A university cell laboratory that we equip wants to show that cultured skeletal muscle can walk and steer a machine. We need a small biohybrid biped: a two-legged robot that steps along the floor of a tank of culture medium, driven only by living muscle.

1. Volume: 20 walkers a year.
2. Tank: the laboratory's own, clear, flat-floored, 60 mm square inside, held at 37 °C. Walker no taller than 35 mm. They set the liquid level by pipette and can hold it within a 0.1 mm band.
3. Walking: at least 4 mm a minute, with the legs stimulated in turn every 5 s.
4. Steering: a quarter turn either way within 3 minutes by stimulating one leg only. It must sweep a circle no wider than 30 mm, so that hand-held electrodes fit round it.
5. It stands upright unaided in the liquid, and stops when the electrodes are lifted out. Nothing electric on board.
6. Muscle, as the laboratory grows it: cast from gel, about ten days in culture. It pulls about 1.4 mN per mm² of section step after step, 2.8 mN at most, and shortens about 5%. It must lie open to the medium.
7. Muscles are grown apart from the walker, fitted last, and changed when spent, in under 5 minutes, without a tool touching the tissue. Staff must be able to rehearse this without living tissue.
8. Nothing that the medium touches may harm the cells. Bare copper alloys and uncured resin do.
9. Cost: €150 a walker in parts and labour, without the cells, and €500 in all for moulds and tools.

The maker is a small model workshop with one technician. It has no cell culture and no budget for hard tooling.

# The design

**What a millinewton can do**

The tissue sets the scale. At 1.4 mN per mm², a band that a small gel casting can feed through its surface, about 0.7 mm² at the waist, pulls 1 mN step after step and 2 mN at most. A free length of 11 mm shortens by about 0.55 mm. Each leg must swing, clear the floor and come back on that budget.

The worst case is a foot that drags. The whole walker comes to about 0.8 g in air and 2 mN in liquid, of which all but the float makes 1.7 mN. If the soles bore that 1.7 mN between them, at an assumed friction of 0.5, one foot would drag with 0.43 mN. At 14 mm below the leg's bending point that is 6 µN m, well over what such a muscle gives step after step. The soles may bear only a few tenths of a millinewton.

**Hung from the surface, not stood on the floor**

Broad feet would keep the walker upright but leave that full load on the soles. A float at the surface does both jobs: it rights the walker and carries most of its weight. I aim for 0.3 mN on the two soles together, within a working window of 0.2 to 0.4 mN.

The float is 15.5 by 7.5 mm, so it lifts 116 mm² × 9.81 µN/mm³ = 1.14 mN for each mm of draught. By buoyancy alone the window is therefore 0.2 / 1.14 = 0.18 mm of liquid level, against the 0.1 mm band that the laboratory can hold. By estimate the depth is 26.9 mm with a dry float, and 28.5 mm once the float is wet and its meniscus pulls it down.

Width matters for roll. When one foot lifts, the trunk loses 0.15 mN of support at 7 mm and rolls that way. Against the float's stiffness of about 37 µN m a radian about the standing foot, the lifted foot drops by 0.2 mm, or 0.26 mm at the top of the load window, and a step lifts it only 0.13 mm. So the stroke must be quick, for the foot to swing clear before the trunk can follow. That isn't shown: at the assumed 20 degrees a second a step takes 0.4 s, and the time of the roll has still to be worked out. A 20 mm float would cut the drop to 0.11 mm. That margin of 0.02 mm is less than the 0.05 mm by which the legs may differ, so the quick stroke would still be needed. It would also fill the 30 mm turning circle and narrow the level window to 0.14 mm. I keep 15.5 mm.

**A leg that is its own hinge and spring**

A pinned hip needs a bore, a pin and a return spring on each side, all at millimetre scale and fitted by hand. A second muscle behind the leg would return it, but doubles the tissue. Instead each leg is a strip of PDMS silicone, 4 mm wide, 0.5 mm thick and 10 mm free, with one muscle in front. It bows evenly, which is nearly a hinge at its middle.

With a modulus of 1.8 MPa the stiffness is 1.8 × (4 × 0.5³ / 12) / 10 = 0.0075 N mm, or 7.5 µN m, a radian. A step of 8 degrees takes 1.05 µN m, or 0.29 mN at the muscle. A 0.8 mm strip would take about four times that, more than the 1 mN that the muscle gives step after step. A 0.3 mm strip would give only a fifth of the return.

The muscle's line runs 3.6 mm ahead of the strip's middle plane:

- Eight degrees uses 0.14 × 3.6 = 0.50 mm of shortening, 4.5% of the 11.2 mm between anchors, and moves the foot 1.5 mm forward.
- At 6 mm the same tissue would give about 5 degrees and 0.9 mm.
- At 2 mm it would have to pull 1.1 mN.

With the sunken foot's weight, a step asks about 0.6 mN by estimate, or 2.2 µN m. The muscle gives 3.6 µN m in steady work and 7.2 at peak.

**One casting for two equal legs**

Strips bonded to a separate block would each add an error in length. Both strips are cast with the block, 12 by 3.3 by 6.2 mm, in one hand-filled cavity, so one mould sets both. The block also holds pockets for the upper anchors and holes for the float's pins.

**Rocker feet with ballast in the toe**

The sole is an arc of 3.8 mm radius over 150 degrees. The walker leans about 9 degrees forward under its float, and the arc lets it roll without changing the height of the sole's centre. A flat sole would stand on its toe edge.

Each toe carries 4.5 mm of 1 mm brass wire, which weighs about 0.25 mN in liquid. Without it the foot, anchor and plate weigh only about 0.2 mN, which leaves little to draw the foot down and keep the walker hanging upright under its float.

The feet are resin, printed on their sides so that the sole needs no support. Forty a year cannot carry an injection mould within €500. Each strip's end stands on the foot's deck, which sets the leg's length. A printed plate behind clamps it, with two 0.8 mm pegs that pass through the strip and are bonded in the foot. The foot's holes have 0.3 mm of room, and the lower one is a slot, so scatter between two prints does not stop them going together.

**Muscles that plug in**

Tissue is hard to glue or clamp, so it grows round posts on two printed anchors, 13.4 mm apart. Bonded anchors would make the walker single-use. These push in from the front, and a soft 0.1 mm bead drops into a groove. The upper pocket is the silicone block itself. In the hard foot, a cast silicone packer under the anchor supplies the give and presses it up against a lip. The muscle pulls along the faces, against the pocket's floor and the foot's lip, so the catch carries almost none of its force. By estimate an anchor goes in or out with 1 to 2 N. Notches beside the upper pockets let tongs grip the anchors by their sides.

For rehearsal, the workshop moulds silicone bands of the shape that the tissue grows to. They give no pull and hold the leg nearly still; only living tissue walks.

**Sealed for the cells, made from stock**

The printed pieces are leached and sealed with parylene C, except on bonded faces. The pins are turned brass, gold-plated; the toe weights are cut wire, varnished. The float is cut from 5 mm foamed styrene board. Wire, rod, board, resin and silicone are bought in as stock. There are no cables: the medium feeds the muscles and carries the field.

**Assembly and service**

1. Bond a weight into each toe and lower a packer behind its rib.
2. Press each plate's pegs through its strip from behind.
3. Bond the feet on from the front, with the body on its back in a nest that lines up both soles.
4. Lay on the float and push its two pins down into the block.
5. Fit the muscles last, under medium, with twin-tipped tongs that hold both anchors at their pitch.

A spent muscle comes out the same way, with block and foot held down. A limp is trimmed by paring the float's end over the lighter foot.

**Check against the brief**

- Volume, 20 a year: to be tested on the technician's hours, at 16 small pieces a walker besides the muscles.
- Height: met, 30.9 mm at its lean against 35 mm.
- Level band of 0.1 mm: to be tested. Buoyancy alone leaves a window of 0.18 mm, but on a wet float the meniscus also changes with the level and narrows it. In this tank 0.1 mm is only 0.36 mL, so evaporation must be made up.
- Speed: to be tested, once the roll's time is known. The estimate is 0.45 mm × 12 stimuli = 5.4 mm a minute, but 0.3 mm a stimulus would give 3.6 and miss.
- Quarter turn: to be tested; 0.45 / 7 is 3.7 degrees a stimulus, about 2 minutes.
- Turning circle: 26 mm if it pivots on the idle foot; to be tested.
- Upright in liquid: to be tested. In air it falls over.
- Stops with the field: to be tested, as cultured muscle can twitch unprompted. Nothing electric on board: met.
- Muscle pull and stroke: a step takes 0.6 of 1 mN and 4.5 of about 5% on the laboratory's figures, which spares little stroke; to be tested. Tissue open to the medium: met, as its waist hangs 3 mm clear of the strip and nothing covers its front.
- Muscle change in 5 minutes, with no tool on the tissue: to be tested, as the band stops only 0.05 mm short of the anchors' sides, where the tongs grip. Tongs and nest aren't in the model yet, and the tips must be drawn to clear the tissue. Rehearsal: the silicone bands stand in for tissue, but it too waits for those tools.
- Harmless to cells: to be tested, as it rests on sound films and on the adhesive, in medium at 37 °C.
- Cost: not costed. Hand moulds, prints, cut board and stock wire serve it, but labour, coating and plating must be summed against €150, and moulds, nest and tongs against €500, before release.

Three weak spots remain. A slow muscle will barely advance: if the roll proves quicker than the stroke, the step must lift the foot higher, as a 20 mm float alone won't do. Legs that differ by more than 0.05 mm will limp. The sole hangs from its heel alone: 3 N gives 3 × 3.4 / 0.43 = 24 MPa there, so the walker is lifted by its block.

design.py (build123d, millimetres) builds the pieces and their assembly, and ends with product, the parts list, where each made piece names the folder of its shop programs. Its other words: bodies: what moves as one, the first standing still; joins: how the copies of a body hold; cables: drawn only; order: each copy with the way it comes from, and how far; show: about six seconds of the product at work; slings: cloth or cord fast to two bodies; in_place: wound, tied or threaded where it sits; limbs: a latch, tab or flap that bends as part of its piece; yearly: how many are made in a year; spec: the ratings, loads, sizes and flows of such a product; drives: what moves each axis; balances: it walks, flies, swims or balances.

FILE: design.py
"""Biohybrid bipedal walker: a foam float, a clear silicone body with two flexible strips, and on each strip a band of
cultured muscle and a weighted rocker foot. It walks toward -y on the floor of a tank of culture medium.
Sunk to its float it weighs 2 mN, and the float lifts 1.15 mN for each mm of draught. The level is set by pipette until the soles
bear 0.2 to 0.4 mN: 26.9 mm on a dry float, and 28.5 mm once the float is wetted and the meniscus draws it down with about 1.9 mN.
The level must be kept to 0.1 mm, for at 0.2 to 0.3 mm more the walker is afloat."""
import math

from build123d import *


LEAN = 9
LEG_PITCH = 7
LEG_W = 4  # strips, anchors, packers and feet
WALL = 0.8  # of the feet
LIP = 0.6  # of each anchor's seat, on the side toward which the muscle pulls
MOUTH = 0.1  # chamfer on pegs, their holes and pins
BOND = 0.2  # room for adhesive round a weight, on its diameter
GRIP = 0.2  # silicone and foam are this tight on pins and pegs

# Anchor: a block with a comb of posts that the tissue grows round
ANCHOR_D = 2
ANCHOR_H = 2.2
LEAD_IN = 0.3  # round its back
POST_D = 0.3
POST_L = 1.4
POST_ROWS = 3
ROW_PITCH = 0.6
POST_COLUMNS = 5
COLUMN_PITCH = 0.75

# Catch: a soft bead on the floor of each seat drops into a groove of the anchor, and lets go over its ramps.
# The anchor is grooved above and below, so that a muscle fits either way up.
BEAD_Y = 0.9  # from the seat's mouth
BEAD_H = 0.1
BEAD_W = 0.7  # at its root
BEAD_RAMP = 45
BEAD_L = 2.6
GROOVE_L = BEAD_L + 0.2

# Foot: heights from the deck's underside, depths from its front edge
SOLE_R = 3.8
SOLE_Y = 1.2  # the sole's centre, level with the deck's underside
SOLE_ARC = 150
TOE_R = 1.3
TOE_OUT = 2.4  # from the sole's centre
TOE_ANGLE = 130  # round the sole from the heel
TOE_Y = SOLE_Y + TOE_OUT * math.cos(math.radians(TOE_ANGLE))
TOE_Z = -TOE_OUT * math.sin(math.radians(TOE_ANGLE))
PACKER_GAP = 1.8
PACKER_H = 1.9  # free height: squeezed 5% under the anchor
BULGE = 0.1  # room for that at its front and sides
PACKER_W = LEG_W - 2 * BULGE
PACKER_D = ANCHOR_D - BULGE
RIB_L = 2.6  # on the deck, let into the packer's front: it keeps the packer in when the anchor is drawn
RIB_D = 0.5
RIB_H = 0.4
LOWER_Z = WALL + PACKER_GAP + ANCHOR_H / 2
FOOT_TOP = LOWER_Z + ANCHOR_H / 2 + LIP

# Weight: brass wire, with a blunt ridge across each cut end
WEIGHT_D = 1
WEIGHT_L = 4.5
RIDGE_W = 0.2
RIDGE_ANGLE = 30

# Body and its strips
STRIP_T = 0.5
STRIP_FREE = 10
STRIP_Y = ANCHOR_D + WALL  # front face
BODY_W = 12
BODY_D = STRIP_Y + STRIP_T
BODY_H = 6.2
BODY_Z = FOOT_TOP + STRIP_FREE
BODY_TOP = BODY_Z + BODY_H
UPPER_Z = BODY_Z + LIP + ANCHOR_H / 2
POCKET_GRIP = 0.05  # on the upper anchor
POCKET_W = LEG_W - POCKET_GRIP
POCKET_H = ANCHOR_H - POCKET_GRIP
NOTCH_W = 0.8  # on both sides of each pocket: they bare the anchor's sides for tongs or tweezers
NOTCH_H = 1.4
NOTCH_D = 1.5
STRIP_END = WALL  # the strip and its backing plate butt on the deck: that shoulder sets the leg's length and squares the sole

# Backing plate: its two pegs are tight in the strip and bonded in the foot's back wall; the lower one runs on into the packer
PLATE_T = 0.7
PLATE_H = FOOT_TOP - STRIP_END
PLATE_EDGE = 0.3  # chamfer along its top
PEG_D = 0.8
PEG_PROUD = 0.8  # the lower peg, inside the seat: it holds the packer down behind the rib
PEG_PLAY = 0.1  # room past each peg's end
PEG_ROOM = 0.3  # on the diameter, filled with adhesive: both pegs go in freely, and the deck locates the foot
PEG_HOLE = PEG_D + PEG_ROOM
PEG_SLOT = 1.4  # length of the lower hole, along the line of the pegs
PEG_SOCKET = PEG_D - GRIP
PEGS = [(0, WALL + PACKER_H / 2), (0, LOWER_Z + 0.5)]
PEG_LENGTHS = [STRIP_T + WALL + PEG_PROUD, STRIP_T + WALL - PEG_PLAY]

# Float and its pins
FLOAT_W = 15.5
FLOAT_D = 7.5
FLOAT_T = 5  # stock board; its top stands above the liquid
FLOAT_AHEAD = 2.4  # front edge, from the pins
PIN_Y = 1.4
PIN_D = 0.8
PIN_L = FLOAT_T + 1.7
PIN_HEAD_D = 2
PIN_HEAD_H = 0.3
PIN_HOLE = PIN_D - GRIP
NECK_D = 0.65  # the silicone closes into it and keeps the wet pin
NECK_W = 0.5
NECK_FROM_TIP = 0.5

# Muscle: sections from its middle to one end (along, width, thickness, centre ahead of the anchors' faces, fullness)
MUSCLE_Z = (LOWER_Z + UPPER_Z) / 2
ANCHOR_PITCH = UPPER_Z - LOWER_Z
WAIST_AHEAD = 0.55
MUSCLE_ROWS = [
    (0, 1.3, 0.7, WAIST_AHEAD, 2),
    (1.2, 1.3, 0.7, WAIST_AHEAD, 2),
    (2.4, 1.4, 0.75, WAIST_AHEAD, 2),
    (3.4, 1.55, 0.8, WAIST_AHEAD, 2),
    (4.3, 1.9, 1, 0.45, 2),
    (5, 2.5, 1.35, 0.3, 2.2),
    (5.6, 3.3, 1.95, 0.1, 3),
    (6.2, 3.85, 2.35, 0, 4.5),
    (6.8, 3.9, 2.4, 0, 4.5),
    (7.3, 3.9, 2.15, 0, 4.5),
    (7.7, 3.8, 1.2, 0, 4.5),
]

# Gait: a strip that bows evenly turns its foot about the middle of its free length. The stroke is quick, so the foot swings
# clear before the trunk can roll after it. It lands ahead, and as the strip straightens the floating trunk swings round it.
FLEX_Y = STRIP_Y + STRIP_T / 2
FLEX_Z = FOOT_TOP + STRIP_FREE / 2
LEVER = FLEX_Y + WAIST_AHEAD  # from the strip's middle plane to the muscle
SWING = [-5, 15]  # forward is positive; the muscle is 3% longer at one end and 9% shorter at the other
STEP = 8  # one contraction: the free muscle shortens by 5%, and the foot goes 1.5 mm ahead and 0.13 mm up
TRAIL = -2.5  # the standing leg, once the body has gained about 0.45 mm
SWING_SPEED = 20  # degrees a second
# Strip and sunken foot ask 0.6 mN of the muscle for a step, and 1 mN at the end of the range.
PULL_N = 0.001  # step after step: an estimate for this section of tissue
PEAK_PULL_N = 0.002  # at the strongest field: an estimate

SIDES = (1, -1)  # left, right
FROM_FRONT_EDGE = (Align.CENTER, Align.MIN, Align.MIN)


def post_grid():
    return GridLocations(COLUMN_PITCH, ROW_PITCH, POST_COLUMNS, POST_ROWS)


def bead(length):
    """The catch's ridge, along x, on a floor at z = 0 whose front edge is at y = 0."""
    with BuildPart() as ridge:
        with BuildSketch(Plane.YZ):
            with Locations((BEAD_Y, 0)):
                Trapezoid(BEAD_W, BEAD_H, BEAD_RAMP, align=(Align.CENTER, Align.MIN))
        extrude(amount=length / 2, both=True)
    return ridge.part


def make_anchor():
    """Origin: the middle of the face that carries the posts."""
    groove = bead(GROOVE_L)
    with BuildPart() as anchor:
        with BuildSketch(Plane.XZ):
            Rectangle(LEG_W, ANCHOR_H)
        extrude(amount=-ANCHOR_D)
        chamfer(anchor.faces().sort_by(Axis.Y)[-1].edges(), LEAD_IN)
        with Locations(Rot(0, 0, 0), Rot(0, 180, 0)):
            with Locations((0, 0, -ANCHOR_H / 2)):
                add(groove, mode=Mode.SUBTRACT)
        with BuildSketch(Plane.XZ):
            with post_grid():
                Circle(POST_D / 2)
        extrude(amount=POST_L)
    return anchor.part


def oval(width, thickness, fullness, count=24):
    """Points round a section: fullness 2 is an ellipse, more is squarer."""
    rays = [(math.sin(2 * math.pi * k / count), math.cos(2 * math.pi * k / count)) for k in range(count)]
    reach = [(abs(u) ** fullness + abs(v) ** fullness) ** (-1 / fullness) for u, v in rays]
    return [(width / 2 * u * r, thickness / 2 * v * r) for (u, v), r in zip(rays, reach)]


def muscle_sections():
    return [(-along, *rest) for along, *rest in MUSCLE_ROWS[:0:-1]] + MUSCLE_ROWS


def muscle_band():
    """The tissue's outer form: waisted in the middle, flat where it lies on the anchors."""
    with BuildPart() as band:
        for along, width, thickness, ahead, fullness in muscle_sections():
            with BuildSketch(Plane((0, -ahead, along))):
                with BuildLine():
                    Spline(*oval(width, thickness, fullness), periodic=True)
                make_face()
        loft()
        split(bisect_by=Plane.XZ, keep=Keep.TOP)
    return band.part


def make_muscle():
    """Cast over the posts of two anchors. Origin: midway between the anchors' faces."""
    band = muscle_band()
    with BuildPart() as muscle:
        add(band)
        with BuildSketch(Plane.XZ):
            with GridLocations(0, ANCHOR_PITCH, 1, 2):
                with post_grid():
                    Circle(POST_D / 2)
        extrude(amount=POST_L, mode=Mode.SUBTRACT)
    return muscle.part


def make_body():
    """A block with two hanging strips. Origin: in the front face's plane, level with the underside of the feet's decks."""
    legs = [side * LEG_PITCH / 2 for side in SIDES]
    catch = bead(BEAD_L)
    with BuildPart() as body:
        with Locations((0, 0, BODY_Z)):
            Box(BODY_W, BODY_D, BODY_H, align=FROM_FRONT_EDGE)
        # strips, flush with the block's back
        with BuildSketch(Plane.XZ.offset(-STRIP_Y)):
            with Locations([(x, STRIP_END) for x in legs]):
                Rectangle(LEG_W, BODY_Z - STRIP_END, align=(Align.CENTER, Align.MIN))
            with Locations([(x, 0) for x in legs]):
                with Locations(PEGS):
                    Circle(PEG_SOCKET / 2, mode=Mode.SUBTRACT)
        extrude(amount=-STRIP_T)
        # pockets for the upper anchors
        with BuildSketch(Plane.XZ):
            with Locations([(x, UPPER_Z) for x in legs]):
                Rectangle(POCKET_W, POCKET_H)
        extrude(amount=-ANCHOR_D, mode=Mode.SUBTRACT)
        with Locations([(x, 0, UPPER_Z - POCKET_H / 2) for x in legs]):
            add(catch)
        # notches for the tongs; the outer ones run out through the block's ends
        with BuildSketch(Plane.XZ):
            with Locations([(x, UPPER_Z) for x in legs]):
                Rectangle(LEG_W + 2 * NOTCH_W, NOTCH_H)
        extrude(amount=-NOTCH_D, mode=Mode.SUBTRACT)
        # pin holes, which run on into the pockets
        with Locations([(x, PIN_Y, BODY_TOP) for x in legs]):
            Hole(PIN_HOLE / 2, BODY_TOP - UPPER_Z)
    return body.part


def make_foot():
    """A rocker sole with a bored toe, under a deck with the lower anchor's seat. Origin: the deck's lower front edge."""
    with BuildPart() as foot:
        with BuildSketch(Plane.YZ):
            # sole
            with BuildLine():
                outer = CenterArc((SOLE_Y, 0), SOLE_R, 0, -SOLE_ARC)
                inner = CenterArc((SOLE_Y, 0), SOLE_R - WALL, 0, -SOLE_ARC)
                Line(outer @ 0, inner @ 0)
                Line(outer @ 1, inner @ 1)
            make_face()
            # toe, bored for the weight
            with Locations((TOE_Y, TOE_Z)):
                Circle(TOE_R)
                Circle((WEIGHT_D + BOND) / 2, mode=Mode.SUBTRACT)
            # deck, back wall and lip
            Rectangle(SOLE_Y + SOLE_R, WALL, align=Align.MIN)
            Rectangle(STRIP_Y, FOOT_TOP, align=Align.MIN)
            with Locations((0, WALL)):
                Rectangle(ANCHOR_D, PACKER_GAP + ANCHOR_H, align=Align.MIN, mode=Mode.SUBTRACT)
        extrude(amount=LEG_W / 2, both=True)
        # rib that keys the packer
        with Locations((0, BULGE, WALL)):
            Box(RIB_L, RIB_D, RIB_H, align=FROM_FRONT_EDGE)
        # a slot and a hole for the backing plate's pegs
        with BuildSketch(Plane.XZ.offset(-STRIP_Y)):
            with Locations(PEGS[0]):
                SlotOverall(PEG_SLOT, PEG_HOLE, rotation=90)
            with Locations(PEGS[1]):
                Circle(PEG_HOLE / 2)
        extrude(amount=WALL, mode=Mode.SUBTRACT)
        chamfer(foot.edges(Select.LAST).group_by(Axis.Y)[-1], MOUTH)
    return foot.part


def make_backing_plate():
    """Holds the strip's end against the foot. Origin: in the face that lies on the strip, level with the deck's underside."""
    with BuildPart() as plate:
        with Locations((0, 0, STRIP_END)):
            Box(LEG_W, PLATE_T, PLATE_H, align=FROM_FRONT_EDGE)
        chamfer(plate.edges().filter_by(Axis.X).group_by(Axis.Z)[-1].sort_by(Axis.Y)[-1], PLATE_EDGE)
        for peg, length in zip(PEGS, PEG_LENGTHS):
            with BuildSketch(Plane.XZ):
                with Locations(peg):
                    Circle(PEG_D / 2)
            extrude(amount=length)
        chamfer(plate.edges().filter_by(GeomType.CIRCLE).sort_by(Axis.Y)[:len(PEGS)], MOUTH)
    return plate.part


def make_packer():
    """A soft block that presses the lower anchor up against the foot's lip. Origin: the deck's upper front edge."""
    catch = bead(BEAD_L)
    with BuildPart() as packer:
        with Locations((0, BULGE, 0)):
            Box(PACKER_W, PACKER_D, PACKER_H, align=FROM_FRONT_EDGE)
            Box(RIB_L, RIB_D, RIB_H, align=FROM_FRONT_EDGE, mode=Mode.SUBTRACT)  # for the deck's rib
        with Locations((0, 0, PACKER_H)):
            add(catch)
        with Locations(Plane((0, ANCHOR_D, PACKER_H / 2), z_dir=(0, 1, 0))):
            Hole(PEG_SOCKET / 2, PEG_PROUD + PEG_PLAY)  # tight on the lower peg
    return packer.part


def make_weight():
    """Along x, with the ridges along y."""
    slant = math.radians(RIDGE_ANGLE)
    with BuildPart() as weight:
        with BuildSketch(Plane.YZ):
            Circle(WEIGHT_D / 2)
        extrude(amount=WEIGHT_L / 2, both=True)
        for end in SIDES:
            for flank in SIDES:
                bevel = Plane((end * WEIGHT_L / 2, 0, flank * RIDGE_W / 2), z_dir=(end * math.cos(slant), 0, flank * math.sin(slant)))
                split(bisect_by=bevel, keep=Keep.BOTTOM)
    return weight.part


def make_float():
    """Origin: on its underside, midway between the pins."""
    with BuildPart() as board:
        with Locations((0, -FLOAT_AHEAD, 0)):
            Box(FLOAT_W, FLOAT_D, FLOAT_T, align=FROM_FRONT_EDGE)
        with Locations([(side * LEG_PITCH / 2, 0, FLOAT_T) for side in SIDES]):
            Hole(PIN_HOLE / 2)
    return board.part


def make_float_pin():
    """Origin: under the head."""
    with BuildPart() as pin:
        with BuildSketch(Plane.XZ):
            Rectangle(PIN_HEAD_D / 2, PIN_HEAD_H, align=Align.MIN)
            Rectangle(PIN_D / 2, PIN_L, align=(Align.MIN, Align.MAX))
            with Locations((NECK_D / 2, NECK_FROM_TIP - PIN_L)):
                Rectangle(PIN_D, NECK_W, align=Align.MIN, mode=Mode.SUBTRACT)
        revolve(axis=Axis.Z)
        rims = pin.edges().filter_by(GeomType.CIRCLE).sort_by(Axis.Z)
        chamfer([rims[0], rims[-1]], MOUTH)
    return pin.part


STANCE = Pos(0, 0, SOLE_R) * Rot(LEAN, 0, 0) * Pos(0, -SOLE_Y, 0)
LEGS = [STANCE * Pos(side * LEG_PITCH / 2, 0, 0) for side in SIDES]

if __name__ == "__main__":
    foot, weight, plate, packer = make_foot(), make_weight(), make_backing_plate(), make_packer()
    anchor, muscle, pin = make_anchor(), make_muscle(), make_float_pin()
    assembly = Compound(children=[
        STANCE * make_body(),  # Body-1
        STANCE * Pos(0, PIN_Y, BODY_TOP) * make_float(),  # Float-1
        *[leg * Pos(0, PIN_Y, BODY_TOP + FLOAT_T) * pin for leg in LEGS],  # Float pin
        *[leg * Pos(0, 0, height) * anchor for height in (UPPER_Z, LOWER_Z) for leg in LEGS],  # Anchor
        *[leg * Pos(0, 0, MUSCLE_Z) * muscle for leg in LEGS],  # Muscle
        *[leg * foot for leg in LEGS],  # Foot
        *[leg * Pos(0, TOE_Y, TOE_Z) * Rot(90, 0, 0) * weight for leg in LEGS],  # Weight
        *[leg * Pos(0, BODY_D, 0) * plate for leg in LEGS],  # Backing plate
        *[leg * Pos(0, 0, WALL) * packer for leg in LEGS],  # Packer
    ])


def spot(place, x, y, z):
    return list((place * Pos(x, y, z)).position)


FRONT, BACK, ABOVE = (spot(Rot(LEAN, 0, 0), *way) for way in ((0, -1, 0), (0, 1, 0), (0, 0, 1)))
# The leg's name, its side, the number of its pieces and upper anchor, and the number of its lower anchor
EACH_LEG = [("left leg", 1, 1, 3), ("right leg", -1, 2, 4)]

product = {
    "name": "Biohybrid bipedal walker",
    "yearly": 20,
    "pieces": {
        "Body": {"folder": "body", "material": "silicone", "finish": "clear"},  # PDMS, mixed 10:1
        "Float": {"folder": "float", "material": "foam", "finish": "#f1ebe8 plastic"},  # closed-cell foamed styrene board
        "Float pin": {"folder": "float_pin", "material": "brass C260", "finish": "gold"},  # lead-free and gold-plated: copper harms the cells
        # Living myoblasts in hydrogel, cast as a plain block in an open trough over two anchors, which a frame holds at their pitch.
        # In ten days of culture it draws itself to this waist. The walker steps only with that tissue: the shop has no such
        # material, and its silicone band of the grown shape is a dummy for trying seats, tongs and nest
        "Muscle": {"folder": "muscle", "material": "silicone", "finish": "#d8d4c4 plastic"},
        # The printed pieces are leached and sealed with a clear film of parylene C, so that no resin reaches the cells
        "Anchor": {"folder": "anchor", "material": "resin", "finish": "#dfe6e4 plastic"},  # its posts take fibronectin before the gel is cast
        "Foot": {"folder": "foot", "material": "resin", "finish": "#ece6cf plastic"},
        "Backing plate": {"folder": "backing_plate", "material": "resin", "finish": "#ece6cf plastic"},
        "Weight": {"folder": "weight", "material": "brass C260", "finish": "brass"},  # sealed with clear varnish
        "Packer": {"folder": "packer", "material": "silicone", "finish": "clear"},  # PDMS, as the body
    },
    "bodies": {"trunk": ["Body-1", "Float-1", "Float pin-1", "Float pin-2", "Anchor-1", "Anchor-2", "Muscle-1", "Muscle-2"]},
    # The walker has no pin joint: its two axes are the body's strips, each its leg's bearing and return spring.
    # A strip bows along its whole free length
    "limbs": [{
        "name": leg, "of": "Body-1",
        "box": [[(side * LEG_PITCH - LEG_W) / 2 - LIP, 0, 0], [(side * LEG_PITCH + LEG_W) / 2 + LIP, BODY_D + LIP, FLEX_Z]],
        "at": spot(STANCE, side * LEG_PITCH / 2, FLEX_Y, FLEX_Z), "axis": [-1, 0, 0], "range": SWING,
        "with": [f"Foot-{n}", f"Weight-{n}", f"Backing plate-{n}", f"Packer-{n}", f"Anchor-{lower}"],
    } for leg, side, n, lower in EACH_LEG],
    # A muscle is fast to trunk and leg and can only pull, like a sling; but it stays taut and shortens instead of folding
    "slings": [[f"Muscle-{n}", "trunk", leg] for leg, side, n, lower in EACH_LEG],
    "drives": [{
        "joint": leg, "by": [f"Muscle-{n}", f"Anchor-{lower}"],
        "rated": PULL_N * LEVER / 1000, "peak": PEAK_PULL_N * LEVER / 1000, "speed": SWING_SPEED, "brake": False,
    } for leg, side, n, lower in EACH_LEG],
    "balances": True,  # not by control: in liquid the float rights it, and in air it falls over
    "joins": [join for leg, side, n, lower in EACH_LEG for join in (
        [f"Float pin-{n}", "Body-1", "press"],
        [f"Float pin-{n}", "Float-1", "press"],
        # no adhesive on the anchors: a muscle goes in wet, and is changed when it is spent
        [f"Anchor-{n}", "Body-1", "snap"],
        [f"Anchor-{lower}", f"Packer-{n}", "snap"],
        [f"Muscle-{n}", f"Anchor-{n}", "overmould"],  # the tissue grows round the posts
        [f"Muscle-{n}", f"Anchor-{lower}", "overmould"],  # likewise
        [f"Packer-{n}", f"Backing plate-{n}", "press"],  # captive between that peg and the deck's rib
        [f"Backing plate-{n}", "Body-1", "press"],
        [f"Backing plate-{n}", f"Foot-{n}", "glue"],
        [f"Weight-{n}", f"Foot-{n}", "glue"],
    )],
    # Supply: no rail, cable, board, sensor or brake on board. The muscles live on the glucose of the medium.
    # Each is set off through the liquid by two hand-held gold electrodes of the bench, which go from leg to leg every 5 s
    # (bipolar pulses, by estimate 1 V/mm at 50 Hz). With the electrodes lifted out, the walker stops.
    "cables": [],
    "order": [
        {"put": ["Body-1"]},
        # The feet are bonded with the body on its back in a nest: decks against the strips' ends, both soles on one straight fence.
        # The legs must match within 0.05 mm; what is left of a limp is trimmed by paring the float's end over the lighter foot.
        *[step for leg, side, n, lower in EACH_LEG for step in (
            {"group": f"foot {n}", "steps": [
                {"put": [f"Foot-{n}"]},
                {"put": [f"Weight-{n}"], "from": [side, 0, 0], "travel": 8},
                {"put": [f"Packer-{n}"], "path": [ABOVE, [8 * way for way in FRONT]]},  # over the rib and down behind it
            ]},
            {"put": [f"Backing plate-{n}"], "from": BACK, "travel": 6},
            {"put": [f"@foot {n}"], "from": FRONT, "travel": 10},
        )],
        {"put": ["Float-1"], "from": ABOVE, "travel": 8},
        {"put": ["Float pin-1", "Float pin-2"], "from": ABOVE, "travel": 10},
        # The muscles go on last, under medium, while the nest backs block and feet. Twin-tipped tongs hold both anchors by their
        # sides and at their pitch, so that tissue and posts bear nothing; they draw a spent muscle too, with block and foot held down.
        # Lift the walker by its block: a sole bears only 3 N.
        *[step for leg, side, n, lower in EACH_LEG for step in (
            {"group": f"muscle {n}", "steps": [{"put": [f"Anchor-{n}", f"Anchor-{lower}"]}, {"put": [f"Muscle-{n}"], "in_place": "poured"}]},
            {"put": [f"@muscle {n}"], "from": FRONT, "travel": 8},
        )],
    ],
    "show": [
        *[move for stepping, standing in (("left leg", "right leg"), ("right leg", "left leg")) * 2 for move in (
            {"move": {stepping: STEP, standing: 0}, "seconds": 0.7},
            {"move": {stepping: 0, standing: TRAIL}, "seconds": 0.7},
        )],
        {"move": {"left leg": 0}, "seconds": 0.4},
    ],
    "spec": {
        "size": [FLOAT_W, None, 30],
        "grams": 0.8,
        "loads": [{"joint": leg, "newton_metres": PEAK_PULL_N * LEVER / 1000} for leg, *_ in EACH_LEG],
    },
}
